To: Design
Subject: Kick-off, electric sausage stuffer for the bench

Butchers and small kitchens that make sausage every day are outgrowing hand-cranked fillers. They want an electric stuffer that one person can fill, run and wash. We plan on 2,000 a year.

What it has to do:
- Take 13 L of mix in one filling, and empty it within 80 s at full speed. The operator sets the speed.
- Hold 1 bar in the meat at full speed, for cold, stiff mixes.
- Survive a blocked nozzle without damage.
- Take nozzles with tubes from 16 to 38 mm outside; the 38 mm one is supplied.
- Push meat only while the operator holds a foot pedal.
- Run for 20 minutes at a time.

Where it lives:
- Its base fits a 460 x 350 mm space on a worktop. The nozzle may stick out in front.
- It is at most 900 mm tall when put away, and never above 1,350 mm in use, because of shelves and hoods.
- It stands unbolted, and doesn't tip when the operator handles a full load.
- It weighs 40 kg at most, so that two people can lift it.
- The room is wet and greasy, and gets washed down with detergent. Every part that meat touches comes off for washing, and is fit for food contact under EC 1935/2004.

It connects to 230 V, 50 Hz through a standard IEC C13 lead. Our stock pedal has a 16 mm screw-lock plug with two poles and earth, rated 250 V, 5 A.

Factory cost should stay under 700 euros.

We have machining, gear cutting, sheet metal, welding and polishing in house. Regular suppliers do castings, forgings, extrusions, plastic and rubber moulding, heat treatment, plating, powder coating, motors and electrical parts.

## Design

**What 13 litres and one bar ask for**

The mix needs room above it for the piston to enter, so I aim at 15 L to the brim. The bore then settles nearly everything. At 160 mm the cylinder would be 746 mm long, and a rod that pushes through all of it could not stay under 1,350 mm when raised. At 260 mm it would be only 283 mm long, but 1 bar would take 5.3 kN. I choose 218 mm: 37,300 mm² of piston, about 400 mm of depth, and 3.7 kN at 1 bar.

Lying down, the cylinder and its withdrawn rod would need over 800 mm of worktop. So the cylinder stands upright with the drive above it, and the outlet leaves through the floor and turns forward.

**Pushing down without a screw**

A trapezoidal screw is the obvious drive. At 4.4 kN and 6.3 mm/s the piston takes 28 W. A 24 x 5 screw is about 40% efficient, so it would need some 70 W. A rack and pinion with about 80% efficiency needs 35 W. I take a bought 40 W induction gear motor that gives 11 rpm and 30 Nm.

A 25-tooth pinion drives an 80-tooth wheel, and the wheel's shaft carries a 14-tooth pinion of module 2.5. Speed is 11 / 3.2 x 110 mm = 378 mm a minute, or 6.3 mm/s. Thrust is 30 Nm x 3.2 / 17.5 mm = 5.5 kN, less friction 4.4 kN.

For a blocked nozzle I could add a slip clutch. The cost aim decides against it: the frame bears the stall until the breaker trips. I estimate 45 Nm at stall, so 6.6 kN and 1.8 bar become the load case for everything below.

The rack is a round bar, 29.4 mm across, with a toothed flat in front. Round bar runs in plain bronze bushes, one above and one below the pinion, and the wide pinion teeth on the flat keep it from turning. Behind the tooth roots 20 mm of metal is left. Taken as a 20 mm round bar with 444 mm free and its lower end unguided, it buckles at π² x 200,000 x 7,854 / (4 x 444²) = 19.7 kN, three times the stall load. It is 420 stainless, hardened and ground, because it gets wet and carries teeth. The other gears are steel with induction-hardened teeth; I estimate about 900 MPa on the motor pinion's flanks at rated torque, too much for soft steel. A ball bearing on an outboard plate takes part of that pinion's 1.7 kN off the gearhead.

An aluminium frame holds both rack bushes and the pinion shaft, so their distances come from one block. It is sliced from a hollow extrusion, which needs the same section throughout. In steel it would weigh 0.65 L x 5.2 kg/L = 3.4 kg more, over half of what I have in hand.

**Where the thrust goes**

If the cylinder stood on the base, the base would need a second beam as strong as the one in the head, about 2.7 kg of steel plate. Instead the cylinder hangs on two lower pins in the uprights. The meat pushes it down, the rack pushes the head up, and the uprights take this in tension. The base carries only weight, and can be 1.5 mm sheet with a folded rail under each upright.

The head's beam is a 10 mm S355 plate. At the bolts nearest the rack it sees 3.3 kN x 106.5 mm / 1,633 mm³ = 215 MPa, against 355.

The cylinder wall is 2 mm of 304 and hardly notices 1.8 bar: 0.18 x 109 / 2 = 10 MPa. The flat floor does notice. At 3 mm it would see 175 to 290 MPa, depending on how firmly the wall holds its edge, against 205 at yield, and the outlet's opening adds to that. At 5 mm it is 63 to 104 MPa.

**Getting the cylinder out by hand**

The lower brackets have slots that open downward, so they are both pivot and hook. The upper brackets catch a second pair of pins behind a low hump. The operator pushes the rim back, the cylinder rides up 2.5 mm and tilts 35 degrees onto two stops; then it lifts off. The front of the rim rises as it swings, to 166 + 397 = 563 mm above the bench. A stroke of 420 mm puts the piston's face at 570 mm, and the air valve that hangs from it at 566 mm, just clear.

I estimate 80 N to free a full cylinder on greased pins, but washing leaves them dry. Dry steel, with a friction of 0.5 on the 15-degree hump, would need 220 x tan 42° x 346 / 381 = 180 N for a full cylinder of 220 N. So the upper pins carry plastic sleeves: at a friction of 0.25 they need 220 x tan 29° x 346 / 381 = 110 N. The lower pins take the thrust and stay bare steel.

The loaded machine weighs about 490 N. On a base 310 mm deep its feet would stand 130 mm behind the middle, and it would tip at 490 x 130 / 547 = 116 N, hardly more than the push. I make the base 340 mm deep: the feet stand 145 mm behind the middle, and it tips at 490 x 145 / 547 = 130 N.

**Meat side**

The piston is ribbed aluminium, forged, turned and anodised, 2 mm clear of the bore all round. A silicone lip seal faces the meat and spreads under pressure. A loose valve hangs open to let trapped air out; the meat lifts it shut, and it opens again on the way up to break the vacuum. It has no spring for meat to lodge in.

The outlet has a 50 mm bore and an M60 thread. A three-lobed nut clamps the nozzle's flange by hand. I forge the nut: a casting could show pores when polished.

**Making and buying**

At 2,000 a year, laser and press brake suit the base, uprights, cover and brackets, with bend radii of one thickness; the end panels stay flat. The cylinder is rolled, seam welded and sized on a mandrel; its rim is a welded hoop, since a curled edge can't go through the rolls. The elbow earns a press tool. Seal, wiper and feet are compression moulded, and the pin sleeves are turned from POM bar. Motor, speed controller, switches, inlet, pedal socket, breaker and fasteners are bought.

Down current runs through the pedal and a low limit, up current through a top limit only. Each limit's roller drops into a notch in the rack. The motor has a friction brake and a thermal protector. Air slots would let the hose in, so the head has none: if all the 90 W it draws stayed in the motor's 4.1 kg, at about 0.5 kJ/kg K, 20 minutes would warm it by 53 K. Water that drips off the rack's teeth inside the head leaves through four holes in its floor, beside the cylinder. What clings to the teeth goes on down with them, into the cylinder above the piston.

**Putting it together**

The cylinder is welded and polished first, then hung between uprights that are bolted loosely to the base. The head is built on its floor and beam: support with bushes, rack, pinion shaft, motor, gears, limits, and last the piston. It is lowered into the cylinder, which centres it, and then the frame bolts are tightened. Cover, control panel and right panel follow, each bedded on a bead of silicone that closes its joints.

**Check against the brief**

- 13 L: met upright, 15.0 L to the brim. Tilted for filling, the cylinder holds 37,300 x (402 - 109 x tan 35°) = 12.1 L level with its low edge, so the rest must be heaped. That is to be tried with a soft mix; if it won't stand, the cylinder needs a second rest at 26 degrees for filling; it must still tilt to 35 to lift off clear of the piston.
- 80 s: met, 420 / 6.3 = 67 s at rated motor speed; the knob sets the speed.
- 1 bar: met on paper, 4,400 N / 37,300 mm² = 0.118 N/mm², or 1.18 bar; the friction is to be tested, the seal's included.
- Blocked nozzle: to be tested. Beam and rack hold by the sums above; the floor round its opening, pins, welds and gears need the test.
- Nozzles: met, the 50 mm outlet takes flanged nozzles up to 38 mm, and the 38 mm one is supplied.
- Pedal: met for pushing meat.
- 20 minutes' running: to be tested for heat, with the head closed.
- Base: met, 410 x 340 mm. The tilted cylinder needs about 145 mm more behind, outside the space given; whether that room is free must be asked of the buyer.
- Height: met, 787 mm put away and 1,217 mm at the upper hard stop.
- Tipping: missed for a full cylinder that is let go, until a damper slows it. Met on paper for the push that frees it, 110 N with dry pins against 130 N; the test must include dry pins.
- Mass: met as drawn, 34.8 kg; the changes asked for here must stay within the other 5.2 kg.
- Washing: met; cylinder, nozzle, piston, seal and valve come off. The valve needs a spanner. Strongly alkaline detergent would attack the anodised piston, so the buyer must say which detergent is used.
- Wet room: missed for hosing. The head has no air slots, its panel joints are closed and its floor drains, but it must still be wiped and kept out of the spray. The rack's teeth carry water past the wiper, so motor, switches and controls must be sealed types; ones that fit this drive and panel have to be found.
- Food contact: to be tested for migration from steel, silicone and the anodised piston; their suppliers' declarations are needed too.
- Mains lead and pedal: met, with a C14 inlet and a matching socket.
- Cost: not costed; parts, work and the missing devices must be priced against the 700 euros before release. No clutch, a stock motor and controller, folded sheet and the sawn extrusion serve it.

Some weak spots remain, and the first three are misses in safety. Up runs without the pedal, and the gap between piston and rim is unguarded; it needs a guard with a switch that stops the piston both ways unless guard and cylinder are in place. How that guard lets the cylinder tilt out has to be worked out. The pedal carries mains voltage; a relay must put it on an isolated 24 V supply, and both have to be chosen, placed in the head and wired. A cylinder that is let go full strikes its stops hard; a damper must slow it, and its size has to be worked out. About 0.6 L of meat stays under the piston, in the elbow and in the nozzle. The rack's teeth can drip water and grease into the cylinder above the piston, so the piston's back and the bore must be wiped before the next filling.

**Hands, water and a heavy cylinder**

The model that follows doesn't have the sealed motor, switches and controls, the guard with its switch, the pedal's relay and supply, or the damper, and all four changes hold up its release. Their cost and mass come on top.

design.py (build123d, millimetres) builds the pieces and their assembly, and ends with product, the parts list, where each made piece names the folder of its shop programs. Its other words: bodies: what moves as one, the first standing still; joins: how the copies of a body hold; joints: a tree, each at 0 in the pose drawn; stops: copies that meet at the end of a range; couples: gears, screws, belts and cables; followers: pushed along until they touch; cables: drawn only; order: each copy with the way it comes from, and how far; show: about six seconds of the product at work; carries: the load of its use; yearly: how many are made in a year; spec: the ratings, loads, sizes and flows of such a product; turn: leaves its place by turning. Part 1 of 2:

FILE: design.py
"""Vertical electric sausage stuffer, 15 L: a gear motor drives a rack and piston down a hanging cylinder."""
from math import acos, copysign, cos, pi, radians, sin, sqrt, tan

from build123d import *


# Base and uprights
BASE_L, BASE_W, HEIGHT = 410, 340, 787
BASE_T, POST_T, COVER_T, PANEL_T, WALL_T, BRACKET_T = 1.5, 3, 1, 1.5, 2, 3  # sheet gauges
BASE_TOP, BASE_DROP, BASE_SLOPE = 38, 15, 40  # the mitres are welded shut, but drawn as folded
FOOT_D, FOOT_H, FOOT_INSET = 22, 10, 25
FOOT_WEB, CORNER_SIDE, CORNER_T = 4.5, 70, 4  # a welded plate in each corner takes a foot
SLEEVE_D, SLEEVE_L, WASHER4_T = 6, 4, 0.8  # the foot's screw tightens on a sleeve
RAIL_L, RAIL_W, RAIL_H = 300, 40, 20  # a channel stiffens the base under each upright
POST_X, POST_W, POST_FLANGE = 125, 130, 25
END_T, END_GAP, BOLT_X, BOLT_Y = 5, 0.3, 139, 46
PIVOT_Z, CATCH_Z, PIN_WASHER_T = 166, 512, 2
PIN_D, PIN_L, PIN_KEY, PIN_SOCKET, PIN_M, PIN_SHANK = 16, 12, 8, 5, 10, 15  # a plain head, with no collar for a bracket to land on
CATCH_NECK, CATCH_SLEEVE_L = 13, 10  # the upper pins are necked for plastic sleeves, which slide on the humps when dry
TILT, TILT_ARM, TILT_STOP_SIDE, TILT_STOP_L = 35, 58, 12, 20  # tilted, the lower brackets' tall rear legs lean on two blocks
CLEAR = {3: 3.4, 4: 4.5, 8: 9, 10: 10.5, 12: 12.5, 16: 16.2}  # clearance holes

# Head
HEAD_L, HEAD_W, HEAD_H, HEAD_Y, HEAD_Z = 310, 220, 165, 12, 613
WIPER_D, WIPER_RISE, SCREW_EDGE = 45, 1.5, 7
COVER_HOLE, WIPER_BARB, WIPER_L, WIPER_PLAY = 40, 1.5, 8, 0.1  # the wiper is longer than the rack's pitch, so it always covers a tooth
SIDE_SCREW_Z, LOW_SCREW_Y, UNDER_SCREW_X = (31, 149), 85, 142
LIP, LIP_NOTCHED, CLINCH_HOLE = 13, 5, 5.4  # inward flanges, cut back to pass motor and wheel
DRAIN_D, DRAIN_AT = 6, (135, 78)  # the closed head drains at four places beside the cylinder
BRIDGE_L, BRIDGE_W, BRIDGE_T, RACK_HOLE = 300, 116, 10, 31  # carries the thrust to the uprights
COVER_L = HEAD_L - 2 * PANEL_T
DECK_Z = HEAD_Z + COVER_T + BRIDGE_T

# Cylinder: holds 15.0 L to the top of the bead
BORE, CYL_Z, CYL_H = 218, 140, 400
BEAD_D = 7  # the bead is a welded hoop, since a curled edge can't go through the rolls
FLOOR_T, FLOOR_R, FLOOR_H = 5, 3, 10  # a turned dish with a coved corner; its lip is butt welded flush with the wall
BRACKET_X, BRACKET_H, UPPER_W, LOWER_FRONT, LOWER_DROP, SLOT_MOUTH = 122, 44, 80, 35, 15, 23
LOWER_BACK, SLOT_W = 24, 16.5  # the lower brackets carry the whole thrust
RAMP, CATCH_GAP, LIFT, SLOT_THROAT = 15, 1.5, 2.5, 17  # the upper brackets ride over a low hump and drop behind it, clear of their pins

# Outlet: 50 bore, for flanged nozzles of 16 to 38
OUTLET_D, ELBOW_W, ELBOW_R, ELBOW_Y, SPIGOT_L = 50, 58, 43, -102, 23
ELBOW_T, FACE_T, OUTLET_M, OUTLET_PITCH, OUTLET_THREAD, NECK_D = 1.5, 2.5, 60, 2, 15, 57
NUT_D, NUT_L, NUT_HOLE, LOBE_R, LOBE_TIP, LOBE_ROOT, LOBE_T = 70, 22, 49, 48, 15, 68, 6
FORGE_DRAFT, LOBE_BLEND = 6, 2  # the forged nut has draft, and a fillet behind its lobes
NUT_LIP, NUT_RELIEF, NUT_RELIEF_D = 3, 4, 60.5
NOZZLE_D, NOZZLE_T, NOZZLE_L, CONE_D, CONE_L = 38, 1, 165, 48, 10
FLANGE_D, FLANGE_T, GASKET_T, GASKET_SQUEEZE = 57, 2, 2, 0.3
NOSE_D, NOSE_L, NOSE_BORE = 49.8, 5, 48  # the flange's nose carries the gasket and enters the outlet

# Rack and gears: 11 rpm at the gearhead gives 6.3 mm/s, and 30 Nm gives 4.4 kN after friction in food-grade grease
# A blockage stalls the motor at 45 Nm, which is 6.6 kN and 1.8 bar: drive, frame and cylinder bear that until the breaker trips
RACK_D, RACK_FLAT, RACK_MODULE = 29.5, 11, 2.5  # the rack is ground from bar of 30
STROKE, OVERRUN = 420, 10  # between the limits, and on from the top one to the hard stop; the braked motor coasts 2
RACK_PLAY, GAPS_ABOVE, GAPS_BELOW = 0.1, 3, 57  # tooth gaps counted from the pinion
NOTCH_DEPTH, NOTCH_L, NOTCH_RAMP = 2, 12, 20  # at each end of the stroke a limit's roller drops into a notch in the rack's flank
TIP_M, TIP_PITCH, TIP_L, TIP_RELIEF, TIP_RELIEF_D = 16, 1.5, 20, 3, 13.7
PINION_TEETH, PINION_SHIFT, PINION_W = 14, 0.3, 32
GEAR_MODULE, WHEEL_TEETH, DRIVER_TEETH, PRESSURE_ANGLE, BACKLASH = 1.5, 80, 25, 20, 0.1
WHEEL_W, WHEEL_HUB_D, WHEEL_HUB_L, WHEEL_HOLES, WHEEL_HOLE_D, WHEEL_HOLE_R = 18, 42, 14, 6, 25, 38
DRIVER_W, DRIVER_HUB_D, DRIVER_HUB_L = 20, 30, 11
SHAFT_D, SHAFT_PLAY, END_PLAY, SHAFT_END = 25, 0.05, 0.2, 4
CLIP_D, CLIP_T, CLIP_GROOVE = 23.9, 1.2, 1.3  # DIN 471 circlip 25
WHEEL_KEY, DRIVER_KEY = (8, 7, 28, 4), (6, 6, 25, 3.5)  # DIN 6885 width, height, length, depth in the shaft
KEY_ROOM, KEY_PLAY = 0.3, 0.07  # over and beside a key in its hub

# Gear support, bushes and motor
SUPPORT_X0, SUPPORT_X1, SUPPORT_FRONT, SUPPORT_BACK, SUPPORT_H = -45, 70, -58, 23, 125
WEB, WINDOW_R, SHAFT_H = 25, 2, 70
SUPPORT_BOLT_Y, PLATE_BOLT_RISE, M8_DEPTH, M4_DEPTH = (-42, 10), 35, 21, 13
BUSH_D, PRESS, CLOSE_IN = 35, 0.06, 0.04  # a guide bush is bored over by what it closes when pressed in
BIG_BUSH_D, BUSH_FLANGE_D, BUSH_FLANGE_T, BUSH_SCREW_R, SLIP = 42, 60, 6, 26, 0.03  # the pinion passes this seat, so its bush slips in and is screwed on
MOTOR_SIDE, MOTOR_OFFSET, MOTOR_PCD, GEARHEAD_L, MOTOR_L, MOTOR_BOLT_L = 90, 18, 104, 65, 200, 80  # 90 mm frame, four M8 through screws
MOTOR_SHAFT_D, MOTOR_SHAFT_L, MOTOR_KEY_Z, PILOT_D, PILOT_L = 18, 42, 26, 40, 5
PLATE_L, PLATE_H, PLATE_T, SPACER_L, BEARING_PLATE_T = 180, 96, 6, 35, 8
BEARING_BORE, BEARING_D, BEARING_W = 30, 42, 7  # ball bearing 6806, takes over half the tooth force off the gearhead
ABUTMENT_D, ABUTMENT_L, BOND_GAP = 33, 2, 0.03  # its inner ring is bonded on the motor pinion

# Piston, seal and air valve
PISTON_D, PISTON_GAP, PISTON_T, RIM_H, RIM_T = 214, 5, 5, 20, 11
LEAD_D, LEAD_H = 208, 4  # a cone finds the cylinder's mouth
HUB_D, HUB_H, HUB_DEPTH, RIBS, RIB_T = 38, 30, 26, 6, 5
GROOVE_D, GROOVE_Z, GROOVE_W = 200, 5, 11
SEAL_SQUEEZE, SEAL_GRIP = 1.6, 0.4  # outer and inner lip, together 18% of the section
VALVE_Y, BOSS_D, BOSS_H, POCKET_D, VENT_D, VENT_R = 65, 38, 14, 32, 3, 7.5
STEM_D, STEM_PLAY, STEM_M, STEM_THREAD, STEM_RELIEF, STEM_RELIEF_D = 8, 0.2, 6, 6.5, 1.6, 4.5
VALVE_D, VALVE_FLATS, VALVE_T, VALVE_LIFT = 25, 22, 3, 4  # it hangs open by its weight, and the meat lifts it shut
SEAT_T, STEM_NECK_D = 2, 6.5  # a soft washer, buttoned into the stem's neck, covers the vents

# Controls, placed on the panel: across from its middle, and up from its lower edge
CONTROL_AT, CONTROL_FACE, CONTROL_BODY, CONTROL_SCREWS = (65, 77), (60, 100, 5), (52, 80, 85), 90
KNOB_AT, RUN_AT, LAMP_AT, CONTROL_STEP = (0, 15), (0, -16), (-6, 32), 1.5
DIRECTION_AT, DIRECTION_CUT = (14, 112), (22, 28)
INLET_AT, INLET_CUT, INLET_SCREWS, INLET_T = (14, 57), (20, 28), 40, 3  # IEC 60320 C14
PEDAL_AT, EARTH_AT = (-10, 49), (-4, 27)  # the pedal and the mains lead plug in from outside
LUG_T, LUG_L, LOCK_T, NUT4_T = 0.8, 12, 0.5, 3.2  # earth lug, toothed washers and nuts
BREAKER_AT, FLOOR_EARTH_AT = (-95, 95), (-120, 78)  # the breaker's button and the frame's earth screw are under the head
LIMIT_BODY, LIMIT_BUSH, LIMIT_REACH, LIMIT_TRAVEL, LIMIT_PRESS = (49, 17.5, 24), 16, 34, 4, 1.5
ROLLER_D, ROLLER_W, LIMIT_HOLES, LIMIT_HOLE_DROP = 12.7, 3.8, 25.4, 9
SWITCH_PLATE, SWITCH_PLATE_X, SWITCH_SLOT_AT, SWITCH_SET = (46, 40, 3), 22, (34, 13), 1.5  # slots let each limit be set this far in or out
PANEL_NUT_T = 2.5

# Places worked out from the sizes
RACK_PITCH = pi * RACK_MODULE
PINION_R = RACK_MODULE * PINION_TEETH / 2
SHAFT_Y = -(RACK_FLAT - RACK_MODULE + PINION_R + PINION_SHIFT * RACK_MODULE)
SHAFT_Z = DECK_Z + SHAFT_H
CENTRES = GEAR_MODULE * (WHEEL_TEETH + DRIVER_TEETH) / 2
SHOULDER_X = SUPPORT_X1 - WEB - END_PLAY
WHEEL_X = SUPPORT_X1 + BUSH_FLANGE_T + END_PLAY
CLIP_X = WHEEL_X + WHEEL_HUB_L + WHEEL_W
KEY_X = (WHEEL_X + CLIP_X) / 2
JOURNAL_Z = DRIVER_HUB_L + DRIVER_W + ABUTMENT_L
DRIVER_L = JOURNAL_Z + BEARING_W
PISTON_Z = CYL_Z + FLOOR_T + PISTON_GAP
RACK_Z = PISTON_Z + HUB_H
RACK_L = HEIGHT - RACK_Z
RACK_LAND = HEAD_Z + COVER_T - STROKE - OVERRUN - RACK_Z  # the full round end, which stops against the bridge
SUPPORT_TOP = DECK_Z + SUPPORT_H
LIMIT_X = (RACK_D - RACK_PLAY) / 2 - LIMIT_PRESS + LIMIT_REACH
LIMIT_Z = SUPPORT_TOP + SWITCH_PLATE[2] + LIMIT_BODY[1] / 2
NOTCHES = [(-1, LIMIT_Z + NOTCH_L / 2 - RACK_Z), (1, LIMIT_Z - STROKE - NOTCH_L / 2 - RACK_Z)]  # side and height: low limit, top limit
POCKET_H = VALVE_T + SEAT_T
STEM_L = VALVE_LIFT + BOSS_H - VALVE_T
WALL_H = CYL_H - FLOOR_H
BEAD_R = (BORE + BEAD_D) / 2
BEAD_Z = CYL_Z + CYL_H + sqrt(WALL_T * (BEAD_D - WALL_T))
OUTLET_Z = CYL_Z - ELBOW_R
SLOT_SAG = (SLOT_W - PIN_D) / 2
UPPER_DROP = LIFT + (SLOT_THROAT - PIN_D) / 2
SIDES = (-1, 1)
FRAME_BOLTS = [(i * BOLT_X, j * BOLT_Y) for i in SIDES for j in SIDES]
SUPPORT_BOLTS = [(x, y) for x in (SUPPORT_X0 + WEB / 2, SUPPORT_X1 - WEB / 2) for y in SUPPORT_BOLT_Y]
PLATE_BOLTS = [(y - SHAFT_Y, j * PLATE_BOLT_RISE) for y in SUPPORT_BOLT_Y for j in SIDES]
MOTOR_BOLTS = [(MOTOR_OFFSET + i * MOTOR_PCD / sqrt(8), j * MOTOR_PCD / sqrt(8)) for i in SIDES for j in SIDES]
BUSH_SCREWS = [(0, j * BUSH_SCREW_R) for j in SIDES]
SWITCH_BOLTS = [(i * SWITCH_SLOT_AT[0], j * SWITCH_SLOT_AT[1]) for i in SIDES for j in SIDES]
LIMIT_BOLTS = [(i * (LIMIT_X + LIMIT_HOLE_DROP), j * LIMIT_HOLES / 2) for i in SIDES for j in SIDES]
COVER_SCREWS = [(0, HEAD_H - SCREW_EDGE)] + [(i * (HEAD_W / 2 - SCREW_EDGE), z) for i in SIDES for z in SIDE_SCREW_Z]
LOW_SCREWS = [(i * LOW_SCREW_Y, SCREW_EDGE) for i in SIDES]
UNDER_SCREWS = [(i * UNDER_SCREW_X, j * (HEAD_W / 2 - SCREW_EDGE)) for i, j in ((-1, -1), (0, -1), (1, -1), (-1, 1), (1, 1))]
CONTROL_BOLTS = [(CONTROL_AT[0], CONTROL_AT[1] + j * CONTROL_SCREWS / 2) for j in SIDES]
INLET_BOLTS = [(INLET_AT[0], INLET_AT[1] + j * INLET_SCREWS / 2) for j in SIDES]

# Terminals of the bought units
CONTROL_PINS = {name: (-20, 10 * k - 30, -CONTROL_BODY[2] - 6) for k, name in enumerate(("up", "L", "N", "motor", "tacho", "common", "down"))}
DIRECTION_PINS = {"up": (0, -9, -28), "common": (0, 0, -28), "down": (0, 9, -28)}
INLET_PINS = {"L": (2, -7, -26), "N": (2, 7, -26), "E": (-3, 0, -26)}
PEDAL_PINS = {1: (-3, 2, -17), 2: (3, 2, -17), "E": (0, -3.5, -17)}
LIMIT_PINS = {"common": (18, 0, -LIMIT_BODY[2] - 5), "open": (-18, 0, -LIMIT_BODY[2] - 5)}
BREAKER_PINS = {1: (6, 0, -30), 2: (-6, 0, -30)}
MOTOR_PINS = {name: (MOTOR_OFFSET - MOTOR_SIDE / 2 - 1, y, z) for name, y, z in (("motor", -5, -134), ("tacho", 5, -134), ("earth", 0, -148))}

UP = (Align.CENTER, Align.CENTER, Align.MIN)
DOWN = (Align.CENTER, Align.CENTER, Align.MAX)


# ---- Features

def flange(edge, out, inside, t, width, *legs):
    """Edge flange, inner radius t, from the middle of an edge of the outer face. A leg is (angle, flat length, flare a side)."""
    at = Plane(edge, x_dir=Vector(out).cross(Vector(inside)), z_dir=inside)
    with BuildPart() as p:
        for angle, length, flare in legs:
            with BuildSketch(Plane(at.origin + at.z_dir * t / 2, x_dir=at.x_dir, z_dir=at.y_dir)):
                Rectangle(width, t)
            revolve(axis=Axis(at.origin + at.z_dir * 2 * t, at.x_dir), revolution_arc=angle)
            at = Plane(at.location * Pos(0, 0, 2 * t) * Rot(angle, 0, 0) * Pos(0, 0, -2 * t))
            with BuildSketch(at):
                Polygon((-width / 2, 0), (width / 2, 0), (width / 2 + flare, length), (-width / 2 - flare, length), align=None)
            extrude(amount=t)
            at, width = Plane(at.location * Pos(0, length)), width + 2 * flare
    return p.part


def turned(*outline):
    """A solid of revolution about z from (diameter, z) corners."""
    with BuildPart() as p:
        with BuildSketch(Plane.XZ):
            Polygon(*[(d / 2, z) for d, z in outline], align=None)
        revolve(axis=Axis.Z)
    return p.part


def tip_d(module, teeth, shift=0):
    return module * (teeth + 2 + 2 * shift)


def gear(module, teeth, shift=0):
    """Outline of an involute gear with a tooth on +x."""
    alpha, tip = radians(PRESSURE_ANGLE), tip_d(module, teeth, shift) / 2
    base, root = module * teeth / 2 * cos(alpha), tip - 2.25 * module
    at_base = (pi / 2 + 2 * shift * tan(alpha) - BACKLASH / module) / teeth + tan(alpha) - alpha
    radii = [max(base, root) + (tip - max(base, root)) * k / 4 for k in range(5)]
    halves = [at_base - tan(acos(base / r)) + acos(base / r) for r in radii]
    right, left = ([(r * cos(a), side * r * sin(a)) for r, a in zip(radii, halves)] for side in SIDES)
    with BuildSketch() as tooth:
        with BuildLine():
            Spline(right)
            ThreePointArc(right[-1], (tip, 0), left[-1])
            Spline(left[::-1])
            Polyline(left[0], (0, 0), right[0])
        make_face()
        Circle(root - module / 2, mode=Mode.SUBTRACT)
    with BuildSketch() as s:
        Circle(root)
        with PolarLocations(0, teeth):
            add(tooth.sketch)
    return s.sketch


def keyway_top(bore, key):
    return bore / 2 + key[1] - key[3] + KEY_ROOM


def key_seat(d, z, key):
    """Where a key lies in a shaft along z."""
    return Plane((d / 2 - key[3], 0, z), x_dir=(0, 0, 1), z_dir=(1, 0, 0)).location


def keyed_gear(hub, teeth, z, width, bore, key):
    with BuildPart() as p:
        add(hub)
        with BuildSketch(Plane.XY.offset(z)):
            add(gear(GEAR_MODULE, teeth))
        extrude(amount=width)
        Hole(bore / 2)
        Box(keyway_top(bore, key), key[0] + KEY_PLAY, p.max_dimension, align=(Align.MIN, Align.CENTER, Align.MIN), mode=Mode.SUBTRACT)
    return p.part


def trough(inset=0):
    """The elbow's U section, hanging from y = 0."""
    with BuildSketch() as s:
        SlotCenterToCenter(2 * ELBOW_R, ELBOW_W - 2 * inset, rotation=90)
        split(bisect_by=Plane.XZ)
    return s.sketch


def notch():
    """The outline that is cut from the rack's flank, as (x, z) about the notch's middle; its ramps run on into the air."""
    floor, rise = (RACK_D - RACK_PLAY) / 2 - NOTCH_DEPTH, 2 * NOTCH_DEPTH
    end = NOTCH_L / 2 + rise / tan(radians(NOTCH_RAMP))
    return [(floor + rise, -end), (floor, -NOTCH_L / 2), (floor, NOTCH_L / 2), (floor + rise, end)]


def rack_section(d, flat):
    with BuildSketch() as s:
        Circle(d / 2)
        split(bisect_by=Plane.XZ.offset(flat), keep=Keep.BOTTOM)
    return s.sketch


# ---- Frame

def make_base():
    t, slope = BASE_T, radians(BASE_SLOPE)
    upper, lower = 2 * t * tan(slope / 2), 2 * t * tan(pi / 4 - slope / 2)
    inset, ramp = BASE_DROP / tan(slope) + upper, BASE_DROP / sin(slope) - upper - lower
    length, width = BASE_L - 2 * inset, BASE_W - 2 * inset
    legs = (BASE_SLOPE, ramp, ramp * cos(slope) + t / 2), (90 - BASE_SLOPE, BASE_TOP - FOOT_H - BASE_DROP - lower, 0)
    with BuildPart() as p:
        Box(length, width, t, align=DOWN)
        for i in SIDES:
            add(flange((i * length / 2, 0, 0), (i, 0, 0), (0, 0, -1), t, width, *legs))
            add(flange((0, i * width / 2, 0), (0, i, 0), (0, 0, -1), t, length, *legs))
        with Locations(FRAME_BOLTS):
            Hole(CLEAR[8] / 2)
    return p.part


def make_base_rail():
    t = BASE_T
    with BuildPart() as p:
        Box(RAIL_W - 4 * t, RAIL_L, t, align=DOWN)
        for i in SIDES:
            add(flange((i * (RAIL_W / 2 - 2 * t), 0, 0), (i, 0, 0), (0, 0, -1), t, RAIL_L, (90, RAIL_H - 2 * t, 0)))
        with GridLocations(0, 2 * BOLT_Y, 1, 2):
            Hole(CLEAR[8] / 2)
    return p.part


def make_corner_plate():
    corner = FOOT_INSET - BASE_T
    with BuildPart() as p:
        with BuildSketch() as s:
            Polygon((corner, corner), (corner - CORNER_SIDE, corner), (corner, corner - CORNER_SIDE), align=None)
            fillet(s.vertices(), 3)
        extrude(amount=CORNER_T)
        Hole(4 / 2)
    return p.part


def make_foot():
    recess = FOOT_H - FOOT_WEB
    with BuildPart() as p:
        add(turned((12, 0), (FOOT_D - 2, 0), (FOOT_D, FOOT_H), (SLEEVE_D, FOOT_H), (SLEEVE_D, recess), (11, recess)))
        fillet(p.edges().group_by(Axis.Z)[0].sort_by(SortBy.LENGTH)[-1], 2)
    return p.part


def make_upright():
    t, length = POST_T, HEAD_Z - BASE_TOP
    with BuildPart() as p:
        Box(t, POST_W - 4 * t, length, align=(Align.MIN, Align.CENTER, Align.MIN))
        for j in SIDES:
            add(flange((0, j * (POST_W / 2 - 2 * t), length / 2), (0, j, 0), (1, 0, 0), t, length, (90, POST_FLANGE - 2 * t, 0)))
        with Locations(Plane.YZ), Locations((0, PIVOT_Z - BASE_TOP), (0, CATCH_Z - BASE_TOP)):
            Hole(CLEAR[PIN_M] / 2)
    return p.part


def make_end_plate():
    with BuildPart() as p:
        Box(POST_FLANGE - POST_T, POST_W - 2 * (POST_T + END_GAP), END_T, align=(Align.MIN, Align.CENTER, Align.MIN))
        fillet(p.edges().filter_by(Axis.Z).group_by(Axis.X)[0], POST_T + 0.5)
        with Locations([(BOLT_X - POST_X - POST_T, j * BOLT_Y) for j in SIDES]):
            Hole(CLEAR[8] / 2)
    return p.part

def make_cylinder_pin():
    with BuildPart() as p:
        Cylinder(PIN_M / 2, PIN_SHANK, align=DOWN)
        Cylinder(PIN_D / 2, PIN_L, align=UP)
        chamfer(p.edges().group_by(Axis.Z)[-1], 1)
        with BuildSketch(Plane.XY.offset(PIN_L)):
            RegularPolygon(PIN_KEY / 2, 6, major_radius=False)
        extrude(amount=-PIN_SOCKET, mode=Mode.SUBTRACT)
    return p.part


def make_catch_pin():
    """An upper pin: its sleeve is held between its head and the upright."""
    with BuildPart() as p:
        add(make_cylinder_pin())
        add(turned((CATCH_NECK, 0), (PIN_D + 1, 0), (PIN_D + 1, CATCH_SLEEVE_L), (CATCH_NECK, CATCH_SLEEVE_L)), mode=Mode.SUBTRACT)
    return p.part


def make_pin_sleeve():
    return make_ring(CATCH_NECK, PIN_D, CATCH_SLEEVE_L)


def make_tilt_stop():
    with BuildPart() as p:
        Box(TILT_STOP_SIDE, TILT_STOP_SIDE, TILT_STOP_L, align=DOWN)
    return p.part


# ---- Head

def make_head_floor():
    t, length = COVER_T, COVER_L - 4 * COVER_T
    with BuildPart() as p:
        with Locations((0, HEAD_Y)):
            Box(length, HEAD_W, t, align=UP)
            with Locations(UNDER_SCREWS):
                Hole(CLEAR[4] / 2)
        for i in SIDES:
            add(flange((i * length / 2, HEAD_Y, 0), (i, 0, 0), (0, 0, 1), t, HEAD_W - 2 * (LIP + t), (90, LIP - 2 * t, 0)))
        with Locations(Plane.YZ), Locations((HEAD_Y, 0)), Locations(LOW_SCREWS):
            Hole(CLINCH_HOLE / 2)
        Hole(RACK_HOLE / 2)
        with Locations(FRAME_BOLTS + SUPPORT_BOLTS):
            Hole(CLEAR[8] / 2)
        with GridLocations(2 * DRAIN_AT[0], 2 * DRAIN_AT[1], 2, 2):
            Hole(DRAIN_D / 2)
        for at, m in ((BREAKER_AT, 12), (FLOOR_EARTH_AT, 4)):
            with Locations(at):
                Hole(CLEAR[m] / 2)
    return p.part

def make_bridge():
    with BuildPart() as p:
        with BuildSketch():
            RectangleRounded(BRIDGE_L, BRIDGE_W, 5)
            add(rack_section(RACK_HOLE, RACK_FLAT + 0.5), mode=Mode.SUBTRACT)
        extrude(amount=BRIDGE_T)
        with Locations(FRAME_BOLTS + SUPPORT_BOLTS):
            Hole(CLEAR[8] / 2)
    return p.part


def make_cover():
    t, leg = COVER_T, LIP - 2 * COVER_T
    length, width, wall = COVER_L - 4 * t, HEAD_W - 4 * t, HEAD_H - 5 * t
    with BuildPart() as p:
        with Locations((0, 0, HEAD_H)):
            Box(length, width, t, align=DOWN)
        for i in SIDES:
            add(flange((0, i * width / 2, HEAD_H), (0, i, 0), (0, 0, -1), t, length, (90, wall, 0), (90, leg, 0)))
            add(flange((i * length / 2, 0, HEAD_H), (i, 0, 0), (0, 0, -1), t, width - t, (90, leg, -leg)))
            for j in SIDES:
                add(flange((i * length / 2, j * HEAD_W / 2, (HEAD_H + t) / 2), (i, 0, 0), (0, -j, 0), t, wall - t, (90, leg, -leg)))
        with BuildSketch():
            with Locations((SUPPORT_X1 - MOTOR_L - 3, HEAD_W / 2 - LIP_NOTCHED - LIP)):
                RectangleRounded(MOTOR_L + PLATE_T + SPACER_L + BEARING_PLATE_T + 12, 2 * LIP, 2, align=(Align.MIN, Align.CENTER))
            with Locations((CLIP_X - WHEEL_W / 2, LIP_NOTCHED + LIP - HEAD_W / 2)):
                RectangleRounded(WHEEL_W + 6, 2 * LIP, 2)
            with Locations(UNDER_SCREWS):
                Circle(CLINCH_HOLE / 2)
        extrude(amount=2 * t, mode=Mode.SUBTRACT)
        with Locations((0, -HEAD_Y)):
            Hole(COVER_HOLE / 2)
        with Locations(Plane.YZ), Locations(COVER_SCREWS):
            Hole(CLINCH_HOLE / 2)
    return p.part


def make_rack_wiper():
    """A grommet that closes the cover round the rack, against fingers and drips."""
    low, barb = WIPER_RISE - WIPER_L, COVER_HOLE + 2 * WIPER_BARB
    with BuildPart() as p:
        add(turned((0, WIPER_RISE), (WIPER_D - 8, WIPER_RISE), (WIPER_D, 0.8), (WIPER_D, 0), (COVER_HOLE, 0), (COVER_HOLE, -COVER_T),
                   (barb, -COVER_T), (barb, -COVER_T - 1), (RACK_D + 5, low), (0, low)))
        with BuildSketch():
            add(rack_section(RACK_D + WIPER_PLAY, RACK_FLAT + 2 * WIPER_PLAY))
        extrude(amount=WIPER_L, both=True, mode=Mode.SUBTRACT)
    return p.part


def end_panel():
    with BuildSketch() as s:
        RectangleRounded(HEAD_W, HEAD_H, 2 * COVER_T, align=(Align.CENTER, Align.MIN))
        with Locations(COVER_SCREWS + LOW_SCREWS):
            Circle(CLEAR[4] / 2, mode=Mode.SUBTRACT)
    return s.sketch


def make_control_panel():
    with BuildPart() as p:
        with BuildSketch():
            add(end_panel())
            for at, size in ((CONTROL_AT, [v + 1 for v in CONTROL_BODY[:2]]), (DIRECTION_AT, DIRECTION_CUT), (INLET_AT, INLET_CUT)):
                with Locations(at):
                    RectangleRounded(*size, 0.5, mode=Mode.SUBTRACT)
            for places, m in ((CONTROL_BOLTS + [EARTH_AT], 4), (INLET_BOLTS, 3), ([PEDAL_AT], 16)):
                with Locations(places):
                    Circle(CLEAR[m] / 2, mode=Mode.SUBTRACT)
        extrude(amount=-PANEL_T)
    return p.part


def make_right_panel():
    with BuildPart() as p:
        with BuildSketch():
            add(end_panel())
        extrude(amount=-PANEL_T)
    return p.part


# ---- Drive

def make_gear_support():
    """A slice of hollow extrusion: two cross members guide the rack, and two webs carry the pinion shaft."""
    length = SUPPORT_X1 - SUPPORT_X0
    with BuildPart() as p:
        with BuildSketch(Plane.XZ.offset(-SUPPORT_BACK)), Locations((SUPPORT_X0 + length / 2, SUPPORT_H / 2)):
            Rectangle(length, SUPPORT_H)
            RectangleRounded(length - 2 * WEB, SUPPORT_H - 2 * WEB, WINDOW_R, mode=Mode.SUBTRACT)
        extrude(amount=SUPPORT_BACK - SUPPORT_FRONT)
        Hole(BUSH_D / 2)
        with Locations(SUPPORT_BOLTS):
            Hole(8 / 2, M8_DEPTH)
        with Locations(Plane.YZ.offset(SUPPORT_X1)), Locations((SHAFT_Y, SHAFT_H)):
            Hole(BUSH_D / 2)
            Hole(BIG_BUSH_D / 2, WEB)
            with Locations(PLATE_BOLTS):
                Hole(8 / 2, M8_DEPTH)
            with Locations(BUSH_SCREWS):
                Hole(4 / 2, M4_DEPTH)
        with Locations((0, 0, SUPPORT_H)), Locations(SWITCH_BOLTS):
            Hole(4 / 2, M4_DEPTH)
    return p.part


def make_guide_bush():
    d, bore = BUSH_D + PRESS, RACK_D + CLOSE_IN
    return turned((bore, 0), (d, 0), (d, WEB - 1.5), (d - 1, WEB), (bore, WEB))


def make_shaft_bush():
    d, rim = BIG_BUSH_D - SLIP, BUSH_FLANGE_D - SHAFT_PLAY
    with BuildPart() as p:
        add(turned((SHAFT_D, -BUSH_FLANGE_T), (rim, -BUSH_FLANGE_T), (rim, 0), (d, 0), (d, WEB - 1.5), (d - 1, WEB), (SHAFT_D + 1, WEB), (SHAFT_D, WEB - 0.5)))
        with Locations(BUSH_SCREWS):
            Hole(CLEAR[4] / 2)
    return p.part


def make_pinion_shaft():
    large, small, end = RACK_D - SHAFT_PLAY, SHAFT_D - SHAFT_PLAY, CLIP_X + SHAFT_END
    with BuildPart() as p:
        add(turned((0, SUPPORT_X0), (large - 2, SUPPORT_X0), (large, SUPPORT_X0 + 1), (large, SHOULDER_X), (small, SHOULDER_X), (small, CLIP_X),
                   (CLIP_D, CLIP_X), (CLIP_D, CLIP_X + CLIP_GROOVE), (small, CLIP_X + CLIP_GROOVE), (small, end - 1), (small - 2, end), (0, end)))
        with BuildSketch():
            add(gear(RACK_MODULE, PINION_TEETH, PINION_SHIFT))
        extrude(amount=PINION_W / 2, both=True)
        with Locations(key_seat(SHAFT_D, KEY_X, WHEEL_KEY)):
            add(make_key(WHEEL_KEY), mode=Mode.SUBTRACT)
    return p.part


def make_gear_wheel():
    hub = make_ring(SHAFT_D, WHEEL_HUB_D, WHEEL_HUB_L)
    with BuildPart() as p:
        add(keyed_gear(hub, WHEEL_TEETH, WHEEL_HUB_L, WHEEL_W, SHAFT_D, WHEEL_KEY))
        with PolarLocations(WHEEL_HOLE_R, WHEEL_HOLES):
            Hole(WHEEL_HOLE_D / 2)
    return p.part


def make_motor_pinion():
    d = BEARING_BORE - BOND_GAP
    hub = turned((0, 0), (DRIVER_HUB_D, 0), (DRIVER_HUB_D, DRIVER_HUB_L), (ABUTMENT_D, DRIVER_HUB_L), (ABUTMENT_D, JOURNAL_Z), (d, JOURNAL_Z),
                 (d, DRIVER_L - 0.5), (d - 1, DRIVER_L), (0, DRIVER_L))
    with BuildPart() as p:
        add(keyed_gear(hub, DRIVER_TEETH, DRIVER_HUB_L, DRIVER_W, MOTOR_SHAFT_D, DRIVER_KEY))
        with BuildSketch(Plane.XZ), Locations((0, DRIVER_HUB_L / 2)):
            Circle(5 / 2)  # M5 set screw
        extrude(amount=-DRIVER_HUB_D, mode=Mode.SUBTRACT)
    return p.part


def make_motor_plate():
    with BuildPart() as p:
        with BuildSketch(), Locations((CENTRES + MOTOR_OFFSET + MOTOR_SIDE / 2 + 1, 0)):
            RectangleRounded(PLATE_L, PLATE_H, 5, align=(Align.MAX, Align.CENTER))
        extrude(amount=PLATE_T)
        Hole(BUSH_FLANGE_D / 2)  # bored seats for bush flange and motor pilot set the gears' distance
        with Locations(PLATE_BOLTS):
            Hole(CLEAR[8] / 2)
        with Locations((CENTRES, 0)):
            Hole(PILOT_D / 2)
            with Locations(MOTOR_BOLTS):
                Hole(CLEAR[8] / 2)
    return p.part


def make_bearing_plate():
    """It centres itself on the bearing before its bolts are tightened."""
    with BuildPart() as p:
        with BuildSketch(), Locations((MOTOR_OFFSET, 0)):
            RectangleRounded(MOTOR_SIDE, MOTOR_SIDE, 6)
        extrude(amount=BEARING_PLATE_T)
        Hole(BEARING_D / 2)
        with Locations(MOTOR_BOLTS):
            Hole(CLEAR[8] / 2)
    return p.part


def make_switch_plate():
    with BuildPart() as p:
        with BuildSketch():
            with Locations((SWITCH_PLATE_X, 0)):
                RectangleRounded(*SWITCH_PLATE[:2], 3, align=(Align.MIN, Align.CENTER))
            with Locations(SWITCH_BOLTS[2:]):
                SlotCenterToCenter(2 * SWITCH_SET, CLEAR[4], mode=Mode.SUBTRACT)
        extrude(amount=SWITCH_PLATE[2])
        with Locations(LIMIT_BOLTS[2:]):
            Hole(4 / 2)
    return p.part


def make_rack():
    m = RACK_MODULE
    mouth = RACK_PITCH / 2 + BACKLASH + 2 * m * tan(radians(PRESSURE_ANGLE))
    d = RACK_D - RACK_PLAY
    with BuildPart() as p:
        add(turned((0, -TIP_L), (TIP_M - 3, -TIP_L), (TIP_M, 1.5 - TIP_L), (TIP_M, -TIP_RELIEF), (TIP_RELIEF_D, -TIP_RELIEF), (TIP_RELIEF_D, 0),
                   (d, 0), (d, RACK_L - 1), (d - 2, RACK_L), (0, RACK_L)))
        with Locations((0, -RACK_FLAT, RACK_LAND)):
            Box(RACK_D, RACK_D, RACK_L, align=(Align.CENTER, Align.MAX, Align.MIN), mode=Mode.SUBTRACT)
        with BuildSketch(Plane.YZ):
            with Locations([(-RACK_FLAT, SHAFT_Z - RACK_Z + k * RACK_PITCH) for k in range(-GAPS_BELOW, GAPS_ABOVE + 1)]):
                Trapezoid(mouth, 2.25 * m, 90 - PRESSURE_ANGLE, rotation=-90, align=(Align.CENTER, Align.MIN))
        extrude(amount=RACK_D, both=True, mode=Mode.SUBTRACT)
        with BuildSketch(Plane.XZ):
            for side, height in NOTCHES:
                Polygon(*[(side * x, height - side * z) for x, z in notch()], align=None)
        extrude(amount=RACK_D, both=True, mode=Mode.SUBTRACT)
    return p.part


# ---- Food path

def piston_forging(stock=0):
    """A ribbed dish, with stock on the faces that are turned."""
    taper = 2 * tan(radians(FORGE_DRAFT)) * (HUB_H + stock - RIM_H)
    with BuildPart() as p:
        add(turned((0, -stock), (PISTON_D + 5 * stock, -stock), (PISTON_D + 2 * stock, RIM_H), (HUB_D - 2, RIM_H), (HUB_D - 2 - taper, HUB_H + stock), (0, HUB_H + stock)))
        with BuildSketch(-Plane.XY.offset(RIM_H)) as s:
            Circle(PISTON_D / 2 - RIM_T)
            Circle(HUB_D / 2, mode=Mode.SUBTRACT)
            with PolarLocations(PISTON_D / 4, RIBS):
                Rectangle(PISTON_D / 2, RIB_T, mode=Mode.SUBTRACT)
            fillet(s.vertices(), 6)
        extrude(amount=RIM_H - PISTON_T, taper=FORGE_DRAFT, mode=Mode.SUBTRACT)
        with BuildSketch(Plane.XY.offset(BOSS_H)), Locations((0, VALVE_Y)):
            Circle(BOSS_D / 2)
        extrude(amount=PISTON_T - BOSS_H, taper=-FORGE_DRAFT)
        fillet(p.edges().filter_by_position(Axis.Z, PISTON_T - 0.1, PISTON_T + 0.1), 3)
    return p.part


def make_piston():
    with BuildPart() as p:
        add(piston_forging())
        add(turned((LEAD_D, 0), (BORE, 0), (BORE, LEAD_H), (PISTON_D, LEAD_H)), mode=Mode.SUBTRACT)
        add(turned((GROOVE_D, GROOVE_Z), (BORE, GROOVE_Z), (BORE, GROOVE_Z + GROOVE_W), (GROOVE_D, GROOVE_Z + GROOVE_W)), mode=Mode.SUBTRACT)
        with Locations((0, 0, HUB_H)):
            Hole(TIP_M / 2, HUB_DEPTH)
        with Locations((0, VALVE_Y)):
            Hole(POCKET_D / 2, POCKET_H)
            Hole(STEM_D / 2)
            with PolarLocations(VENT_R, 2):
                Hole(VENT_D / 2)
    return p.part


def make_piston_seal():
    """A U section, open toward the meat; the lip ends short of the groove's wall, so that pressure gets under it."""
    inner, outer = GROOVE_D, PISTON_D
    return turned((inner, GROOVE_W), (inner - 2 * SEAL_GRIP, 2), (inner + 1, 0), (inner + 4, 0), (inner + 5, 7.5),
                  (outer - 2.5, 7.5), (outer + 1, 2), (BORE - 1, 2), (BORE + 2 * SEAL_SQUEEZE, 4), (outer, GROOVE_W))


def make_valve_stem():
    d, end = STEM_D - STEM_PLAY, STEM_L + STEM_THREAD
    with BuildPart() as p:
        add(turned((0, -VALVE_T), (VALVE_D, -VALVE_T), (VALVE_D, 0), (STEM_NECK_D, 0), (STEM_NECK_D, SEAT_T), (d, SEAT_T), (d, STEM_L), (STEM_RELIEF_D, STEM_L),
                   (STEM_RELIEF_D, STEM_L + STEM_RELIEF), (STEM_M, STEM_L + STEM_RELIEF), (STEM_M, end - 0.5), (STEM_M - 1, end), (0, end)))
        Box(VALVE_D + 1, VALVE_FLATS, 3 * end, mode=Mode.INTERSECT)  # spanner flats
    return p.part


def make_valve_washer():
    return make_ring(STEM_NECK_D, VALVE_FLATS, SEAT_T)


def make_cylinder_wall():
    return make_ring(BORE, BORE + 2 * WALL_T, WALL_H)


def make_cylinder_rim():
    """Flush with the bore, it leads the seal in; the weld that fills the groove under it is ground smooth, and not drawn"""
    with BuildPart() as p:
        Torus(BEAD_R, BEAD_D / 2)
    return p.part


def floor_blank():
    with BuildPart() as p:
        with BuildSketch():
            Circle(BORE / 2 + WALL_T)
            with Locations((0, ELBOW_Y + FACE_T)):
                add(trough(ELBOW_T), rotation=180, mode=Mode.SUBTRACT)
        extrude(amount=FLOOR_H)
    return p.part


def make_cylinder_floor():
    with BuildPart() as p:
        add(floor_blank())
        with Locations((0, 0, FLOOR_H)):
            Hole(BORE / 2, FLOOR_H - FLOOR_T)
        fillet(p.edges().filter_by_position(Axis.Z, FLOOR_T - 0.1, FLOOR_T + 0.1).sort_by(SortBy.LENGTH)[-1], FLOOR_R)
    return p.part


def bracket_leg(y, z, height):
    """Folded in from a bracket's web to stand on the cylinder's wall, with its outer face at y and its middle at z."""
    t, side = BRACKET_T, copysign(1, y)
    length = BRACKET_X - 2 * t - sqrt((BORE / 2 + WALL_T) ** 2 - (abs(y) - t) ** 2)
    return flange((0, y - 2 * t * side, z), (0, side, 0), (-1, 0, 0), t, height, (90, length, 0))

def make_lower_bracket():
    """Its slot opens downward: the cylinder pivots in it, and slides off along the tilt stop."""
    front, back, top = 2 * BRACKET_T - LOWER_FRONT, LOWER_BACK - 2 * BRACKET_T, BRACKET_H - LOWER_DROP
    with BuildPart() as p:
        with BuildSketch(Plane.YZ):
            Polygon((front, -LOWER_DROP), (back, -LOWER_DROP), (back, TILT_ARM), (SLOT_W / 4, TILT_ARM), (-SLOT_W / 2, top), (front, top), align=None)
            with Locations((0, -LOWER_DROP)):
                SlotCenterToCenter(2 * (LOWER_DROP - SLOT_SAG), SLOT_W, rotation=90, mode=Mode.SUBTRACT)
                Trapezoid(SLOT_MOUTH, LOWER_DROP / 2, 60, align=(Align.CENTER, Align.MIN), mode=Mode.SUBTRACT)
        extrude(amount=-BRACKET_T)
        for y, z in ((-LOWER_FRONT, top), (LOWER_BACK, TILT_ARM)):
            add(bracket_leg(y, (z - LOWER_DROP) / 2, z + LOWER_DROP))
    return p.part


def make_lower_bracket_left():
    return mirror(make_lower_bracket(), Plane.YZ)


def make_upper_bracket():
    """Its slot has the hump above and below, so that one piece serves both sides."""
    slope, back, lead = tan(radians(RAMP)), SLOT_W / 2, 2 * BRACKET_T + 1 - UPPER_W / 2
    roof = UPPER_DROP + CATCH_GAP + PIN_D / 2 / cos(radians(RAMP))
    hump = (SLOT_THROAT / 2 - roof) / slope
    with BuildPart() as p:
        Box(BRACKET_T, UPPER_W - 4 * BRACKET_T, BRACKET_H, align=(Align.MAX, Align.CENTER, Align.CENTER))
        for j in SIDES:
            add(bracket_leg(j * UPPER_W / 2, 0, BRACKET_H))
        with BuildSketch(Plane.YZ) as s:
            Polygon((back, 0), (back, roof + back * slope), (hump, SLOT_THROAT / 2), (lead, SLOT_MOUTH / 2), (-UPPER_W, SLOT_MOUTH / 2), (-UPPER_W, 0), align=None)
            mirror(about=Plane.XZ)
            fillet(s.vertices().group_by(Axis.X)[-1], 6)
        extrude(amount=-UPPER_W, mode=Mode.SUBTRACT)
    return p.part


def make_elbow():
    """A pressed scoop through a quarter turn, hanging evenly under its axis."""
    with BuildPart() as p:
        with BuildSketch(Plane.XZ.rotated((-45, 0, 0))):
            add(trough())
            add(trough(ELBOW_T), mode=Mode.SUBTRACT)
        revolve(axis=Axis.X, revolution_arc=90)
    return p.part

def make_elbow_face():
    with BuildPart() as p:
        with BuildSketch(), Locations((0, ELBOW_R)):
            add(trough())
        extrude(amount=-FACE_T)
        Hole(OUTLET_D / 2)
    return p.part


def make_outlet_spigot():
    neck = SPIGOT_L - OUTLET_THREAD
    return turned((OUTLET_D, 0), (NECK_D, 0), (NECK_D, neck), (OUTLET_M, neck), (OUTLET_M, SPIGOT_L - 1.5), (OUTLET_M - 3, SPIGOT_L), (OUTLET_D, SPIGOT_L))


def nut_forging():
    with BuildPart() as p:
        with BuildSketch() as s:
            Circle(NUT_D / 2 + LOBE_BLEND)
            with PolarLocations(0, 3):
                Polygon((LOBE_R / 4, -LOBE_ROOT / 2), (LOBE_R, -LOBE_TIP / 2), (LOBE_R, LOBE_TIP / 2), (LOBE_R / 4, LOBE_ROOT / 2), align=None)
            fillet([v for v in s.vertices() if Vector(v).length < LOBE_R], 40)
            fillet([v for v in s.vertices() if Vector(v).length > LOBE_R], 3)
        extrude(amount=LOBE_T, taper=FORGE_DRAFT)
        with BuildSketch():
            Circle(NUT_D / 2)
        extrude(amount=NUT_L, taper=FORGE_DRAFT)
        fillet(p.faces().filter_by(Plane.XY).sort_by(Axis.Z)[1].inner_wires()[0].edges(), LOBE_BLEND)
    return p.part


def make_retaining_nut():
    relief = NUT_LIP + NUT_RELIEF
    with BuildPart() as p:
        add(nut_forging())
        add(turned((0, 0), (NUT_HOLE, 0), (NUT_HOLE, NUT_LIP), (NUT_RELIEF_D, NUT_LIP), (NUT_RELIEF_D, relief), (OUTLET_M, relief), (OUTLET_M, NUT_L), (0, NUT_L)),
            mode=Mode.SUBTRACT)
    return p.part


def make_nozzle_flange():
    return turned((NOSE_BORE, -NOSE_L), (NOSE_D - 0.6, -NOSE_L), (NOSE_D, 1 - NOSE_L), (NOSE_D, 0), (FLANGE_D, 0), (FLANGE_D, FLANGE_T), (CONE_D, FLANGE_T),
                  (CONE_D, FLANGE_T + NUT_LIP - 1), (NOZZLE_D, CONE_L), (NOZZLE_D - 2 * NOZZLE_T, CONE_L), (CONE_D - 4, FLANGE_T))


def make_nozzle_tube():
    return make_ring(NOZZLE_D - 2 * NOZZLE_T, NOZZLE_D, NOZZLE_L)


def make_nozzle_gasket():
    return make_ring(OUTLET_D, FLANGE_D, GASKET_T)


# ---- Bought parts

def make_ring(bore, d, t):
    with BuildPart() as p:
        Cylinder(d / 2, t, align=UP)
        Hole(bore / 2)
    return p.part


def make_nut(m, flats, t):
    with BuildPart() as p:
        with BuildSketch():
            RegularPolygon(flats / 2, 6, major_radius=False)
        extrude(amount=t)
        Hole(m / 2)
    return p.part


def make_lock_nut(m, flats, t, height):
    with BuildPart() as p:
        add(make_nut(m, flats, t))
        add(turned((m, t), (0.94 * flats, t), (0.8 * flats, height), (m, height)))
    return p.part


def make_cap_screw(m, length, d, key):
    with BuildPart() as p:
        add(turned((0, -length), (m, -length), (m, 0), (d, 0), (d, m), (0, m)))
        with BuildSketch(Plane.XY.offset(m)):
            RegularPolygon(key / 2, 6, major_radius=False)
        extrude(amount=-m / 2, mode=Mode.SUBTRACT)
    return p.part


def make_bolt(m, length, flats, head):
    with BuildPart() as p:
        with BuildSketch():
            RegularPolygon(flats / 2, 6, major_radius=False)
        extrude(amount=head)
        Cylinder(m / 2, length, align=DOWN)
    return p.part


def make_pan_screw(m, length):
    d, head = {3: (5.6, 2.4), 4: (8, 3.1)}[m]
    with BuildPart() as p:
        Cylinder(d / 2, head, align=UP)
        fillet(p.edges().group_by(Axis.Z)[-1], head / 2)
        Cylinder(m / 2, length, align=DOWN)
        with Locations((0, 0, head)), PolarLocations(0, 2, angular_range=180):
            Box(m, m / 5, head, mode=Mode.SUBTRACT)
    return p.part


def make_dome_nut(m, flats):
    r = 0.475 * flats
    with BuildPart() as p:
        add(make_nut(m, flats, 0.8 * m))
        Cylinder(r, 2 * m - r, align=UP)
        with Locations((0, 0, 2 * m - r)):
            Sphere(r)
        Hole(m / 2, 1.2 * m)
    return p.part


def make_clinch_nut():
    return turned((4, -0.9), (CLINCH_HOLE, -0.9), (CLINCH_HOLE, 0), (7.9, 0), (7.9, 2), (4, 2))


def make_key(key):
    with BuildPart() as p:
        with BuildSketch():
            SlotOverall(key[2], key[0])
        extrude(amount=key[1])
    return p.part


def make_circlip():
    with BuildPart() as p:
        add(make_ring(CLIP_D, CLIP_D + 7, CLIP_T))
        with Locations((-CLIP_D / 2, 0)):
            Box(10, 3, CLIP_T, align=UP, mode=Mode.SUBTRACT)
    return p.part


def make_gear_motor():
    with BuildPart() as p:
        with BuildSketch(), Locations((MOTOR_OFFSET, 0)):
            RectangleRounded(MOTOR_SIDE, MOTOR_SIDE, 6)
        extrude(amount=-GEARHEAD_L)
        with Locations((MOTOR_OFFSET, 0, -GEARHEAD_L)):
            Cylinder(MOTOR_SIDE / 2 - 0.5, MOTOR_L - GEARHEAD_L, align=DOWN)
        fillet(p.edges().group_by(Axis.Z)[0], 8)
        Cylinder((PILOT_D - SHAFT_PLAY) / 2, PILOT_L, align=UP)
        Cylinder(MOTOR_SHAFT_D / 2 + 0.02, PILOT_L, align=UP, mode=Mode.SUBTRACT)
        Hole(MOTOR_SHAFT_D / 2 + 0.02, 20)
        with Locations(MOTOR_BOLTS):
            Hole(8.5 / 2)
        with Locations(list(MOTOR_PINS.values())):
            Cylinder(4.5, 6, rotation=(0, 90, 0), align=UP)
    return p.part


def make_motor_shaft():
    with BuildPart() as p:
        add(turned((0, -20), (MOTOR_SHAFT_D - 0.02, -20), (MOTOR_SHAFT_D - 0.02, MOTOR_SHAFT_L), (0, MOTOR_SHAFT_L)))
        with Locations(key_seat(MOTOR_SHAFT_D, MOTOR_KEY_Z, DRIVER_KEY)):
            add(make_key(DRIVER_KEY), mode=Mode.SUBTRACT)
    return p.part


def tabs(pins, length, width=4.8, t=2):
    """Terminals that end at the given points."""
    with BuildPart() as p, Locations(list(pins.values())):
        Box(width, t, length, align=UP)
    return p.part


def make_speed_controller():
    w, h, t = CONTROL_FACE
    with BuildPart() as p:
        Box(w, h, t, align=UP)
        chamfer(p.edges().group_by(Axis.Z)[-1], 1)
        with Locations([(0, j * CONTROL_SCREWS / 2, t) for j in SIDES]):
            Box(w, h - CONTROL_SCREWS, CONTROL_STEP, align=DOWN, mode=Mode.SUBTRACT)
            Hole(CLEAR[4] / 2)
        Box(*CONTROL_BODY, align=DOWN)
        add(tabs(CONTROL_PINS, 6, 7, 7))
        with Locations((*KNOB_AT, t)):
            Hole(3.05, 10)
            with PolarLocations(14, 11, start_angle=-45, angular_range=270, endpoint=True):
                Box(3, 0.6, 0.6, mode=Mode.SUBTRACT)
        with Locations((*RUN_AT, t)):
            Box(17, 24, 2, align=UP)
            Box(11.4, 19, 14, mode=Mode.SUBTRACT)
        with Locations((*LAMP_AT, t)):
            Hole(1.5, 3)
    return p.part


def make_speed_knob():
    with BuildPart() as p:
        add(turned((0, -10), (6, -10), (6, 0.5), (20, 0.5), (19, 14), (17, 15), (0, 15)))
        with Locations((0, 0, 3)), PolarLocations(10, 18):
            Cylinder(0.9, 12, align=UP, mode=Mode.SUBTRACT)
        with Locations((0, 6, 15)):
            Box(0.8, 6, 0.8, mode=Mode.SUBTRACT)
    return p.part


def make_lamp():
    with BuildPart() as p:
        Cylinder(1.5, 6)
        fillet(p.edges().group_by(Axis.Z)[-1], 1.4)
    return p.part


def make_rocker(w, h):
    with BuildPart() as p:
        with BuildSketch(Plane.YZ):
            with BuildLine():
                Polyline((-h / 2, 5), (-h / 2, 0), (0, -4), (h / 2, 0), (h / 2, 5))
                ThreePointArc((h / 2, 5), (0, 3.5), (-h / 2, 5))
            make_face()
        extrude(amount=w / 2, both=True)
    return p.part


def make_direction_switch():
    w, h = DIRECTION_CUT
    with BuildPart() as p:
        Box(w + 3, h + 3, 2.5, align=UP)
        chamfer(p.edges().group_by(Axis.Z)[-1], 1)
        Box(w - 0.3, h - 0.3, 20, align=DOWN)
        with BuildSketch(Plane.YZ), Locations((0, -PANEL_T)):
            Trapezoid(h + 1, 6, 80, rotation=180, align=(Align.CENTER, Align.MIN))  # snap barbs
        extrude(amount=4, both=True)
        Box(18.4, 25, 14, mode=Mode.SUBTRACT)
        add(tabs(DIRECTION_PINS, 8))
    return p.part


def make_mains_inlet():
    w, h = INLET_CUT
    with BuildPart() as p:
        with BuildSketch() as s:
            Polygon((0, -29), (11, -15), (11, 15), (0, 29), (-11, 15), (-11, -15), align=None)
            fillet(s.vertices(), 5)
        extrude(amount=INLET_T)
        with BuildSketch():
            RectangleRounded(w + 2, h + 3, 4)
        extrude(amount=INLET_T + 2)
        Box(w - 0.5, h - 0.5, 18, align=DOWN)
        with BuildSketch(Plane.XY.offset(-12)) as s:
            Rectangle(16.5, 24.5)
            chamfer(s.vertices().group_by(Axis.X)[0], 4.5)
        extrude(amount=20, mode=Mode.SUBTRACT)
        add(tabs(INLET_PINS, 26, 4))
        with GridLocations(0, INLET_SCREWS, 1, 2):
            Hole(CLEAR[3] / 2)
    return p.part


def make_pedal_socket():
    """Two contacts are live while Down is chosen, so they are sleeves sunk in the insert; the third earths the pedal."""
    with BuildPart() as p:
        add(turned((0, -10), (16, -10), (16, 0), (19, 0), (19, 2), (15.5, 2), (15.5, 8), (13, 8), (13, 0), (11.5, 0), (11.5, 7), (0, 7)))
        with Locations([(x, y, 7) for x, y, _ in PEDAL_PINS.values()]):
            Hole(2.5 / 2, 9)
        add(tabs(PEDAL_PINS, 7, 2))
    return p.part


def make_circuit_breaker():
    with BuildPart() as p:
        Box(19, 14, 24, align=DOWN)
        add(turned((0, 0), (12, 0), (12, 7), (7, 7), (7, 10), (0, 10)))
        add(tabs(BREAKER_PINS, 6, 2, 4.8))
    return p.part


def make_earth_lug():
    with BuildPart() as p:
        Cylinder(4, LUG_T, align=UP)
        Box(4, LUG_L, LUG_T, align=(Align.CENTER, Align.MIN, Align.MIN))
        Hole(4.3 / 2)
    return p.part


def make_limit_switch():
    with BuildPart() as p:
        Box(*LIMIT_BODY, align=DOWN)
        with Locations(Plane.XZ), Locations((0, -LIMIT_HOLE_DROP)), GridLocations(LIMIT_HOLES, 0, 2, 1):
            Hole(4.2 / 2)
        add(make_ring(8.1, 12, LIMIT_BUSH))
        add(tabs(LIMIT_PINS, 5, 6, 6))
    return p.part


def make_limit_plunger():
    axle = LIMIT_REACH - ROLLER_D / 2
    with BuildPart() as p:
        add(turned((0, LIMIT_TRAVEL), (8, LIMIT_TRAVEL), (8, axle), (0, axle)))
        with Locations((0, 0, axle)):
            Cylinder(ROLLER_D / 2, ROLLER_W, rotation=(0, 90, 0))
    return p.part


# ---- Places

X, Y, Z = (1, 0, 0), (0, 1, 0), (0, 0, 1)
LEFT, FRONT, BELOW = (-1, 0, 0), (0, -1, 0), (0, 0, -1)
FLIP = Rot(0, 180, 0)
BOTH = Rot(0, 0, 180), Rot(0, 0, 0)  # left, right
CORNERS = [Pos(i * (BASE_L / 2 - FOOT_INSET), j * (BASE_W / 2 - FOOT_INSET)) * Rot(0, 0, 90 * k) for k, (i, j) in enumerate(((1, 1), (-1, 1), (-1, -1), (1, -1)))]
PINS = [side * Pos(POST_X, 0, z) * Plane.YZ.location for side in BOTH for z in (PIVOT_Z, CATCH_Z)]
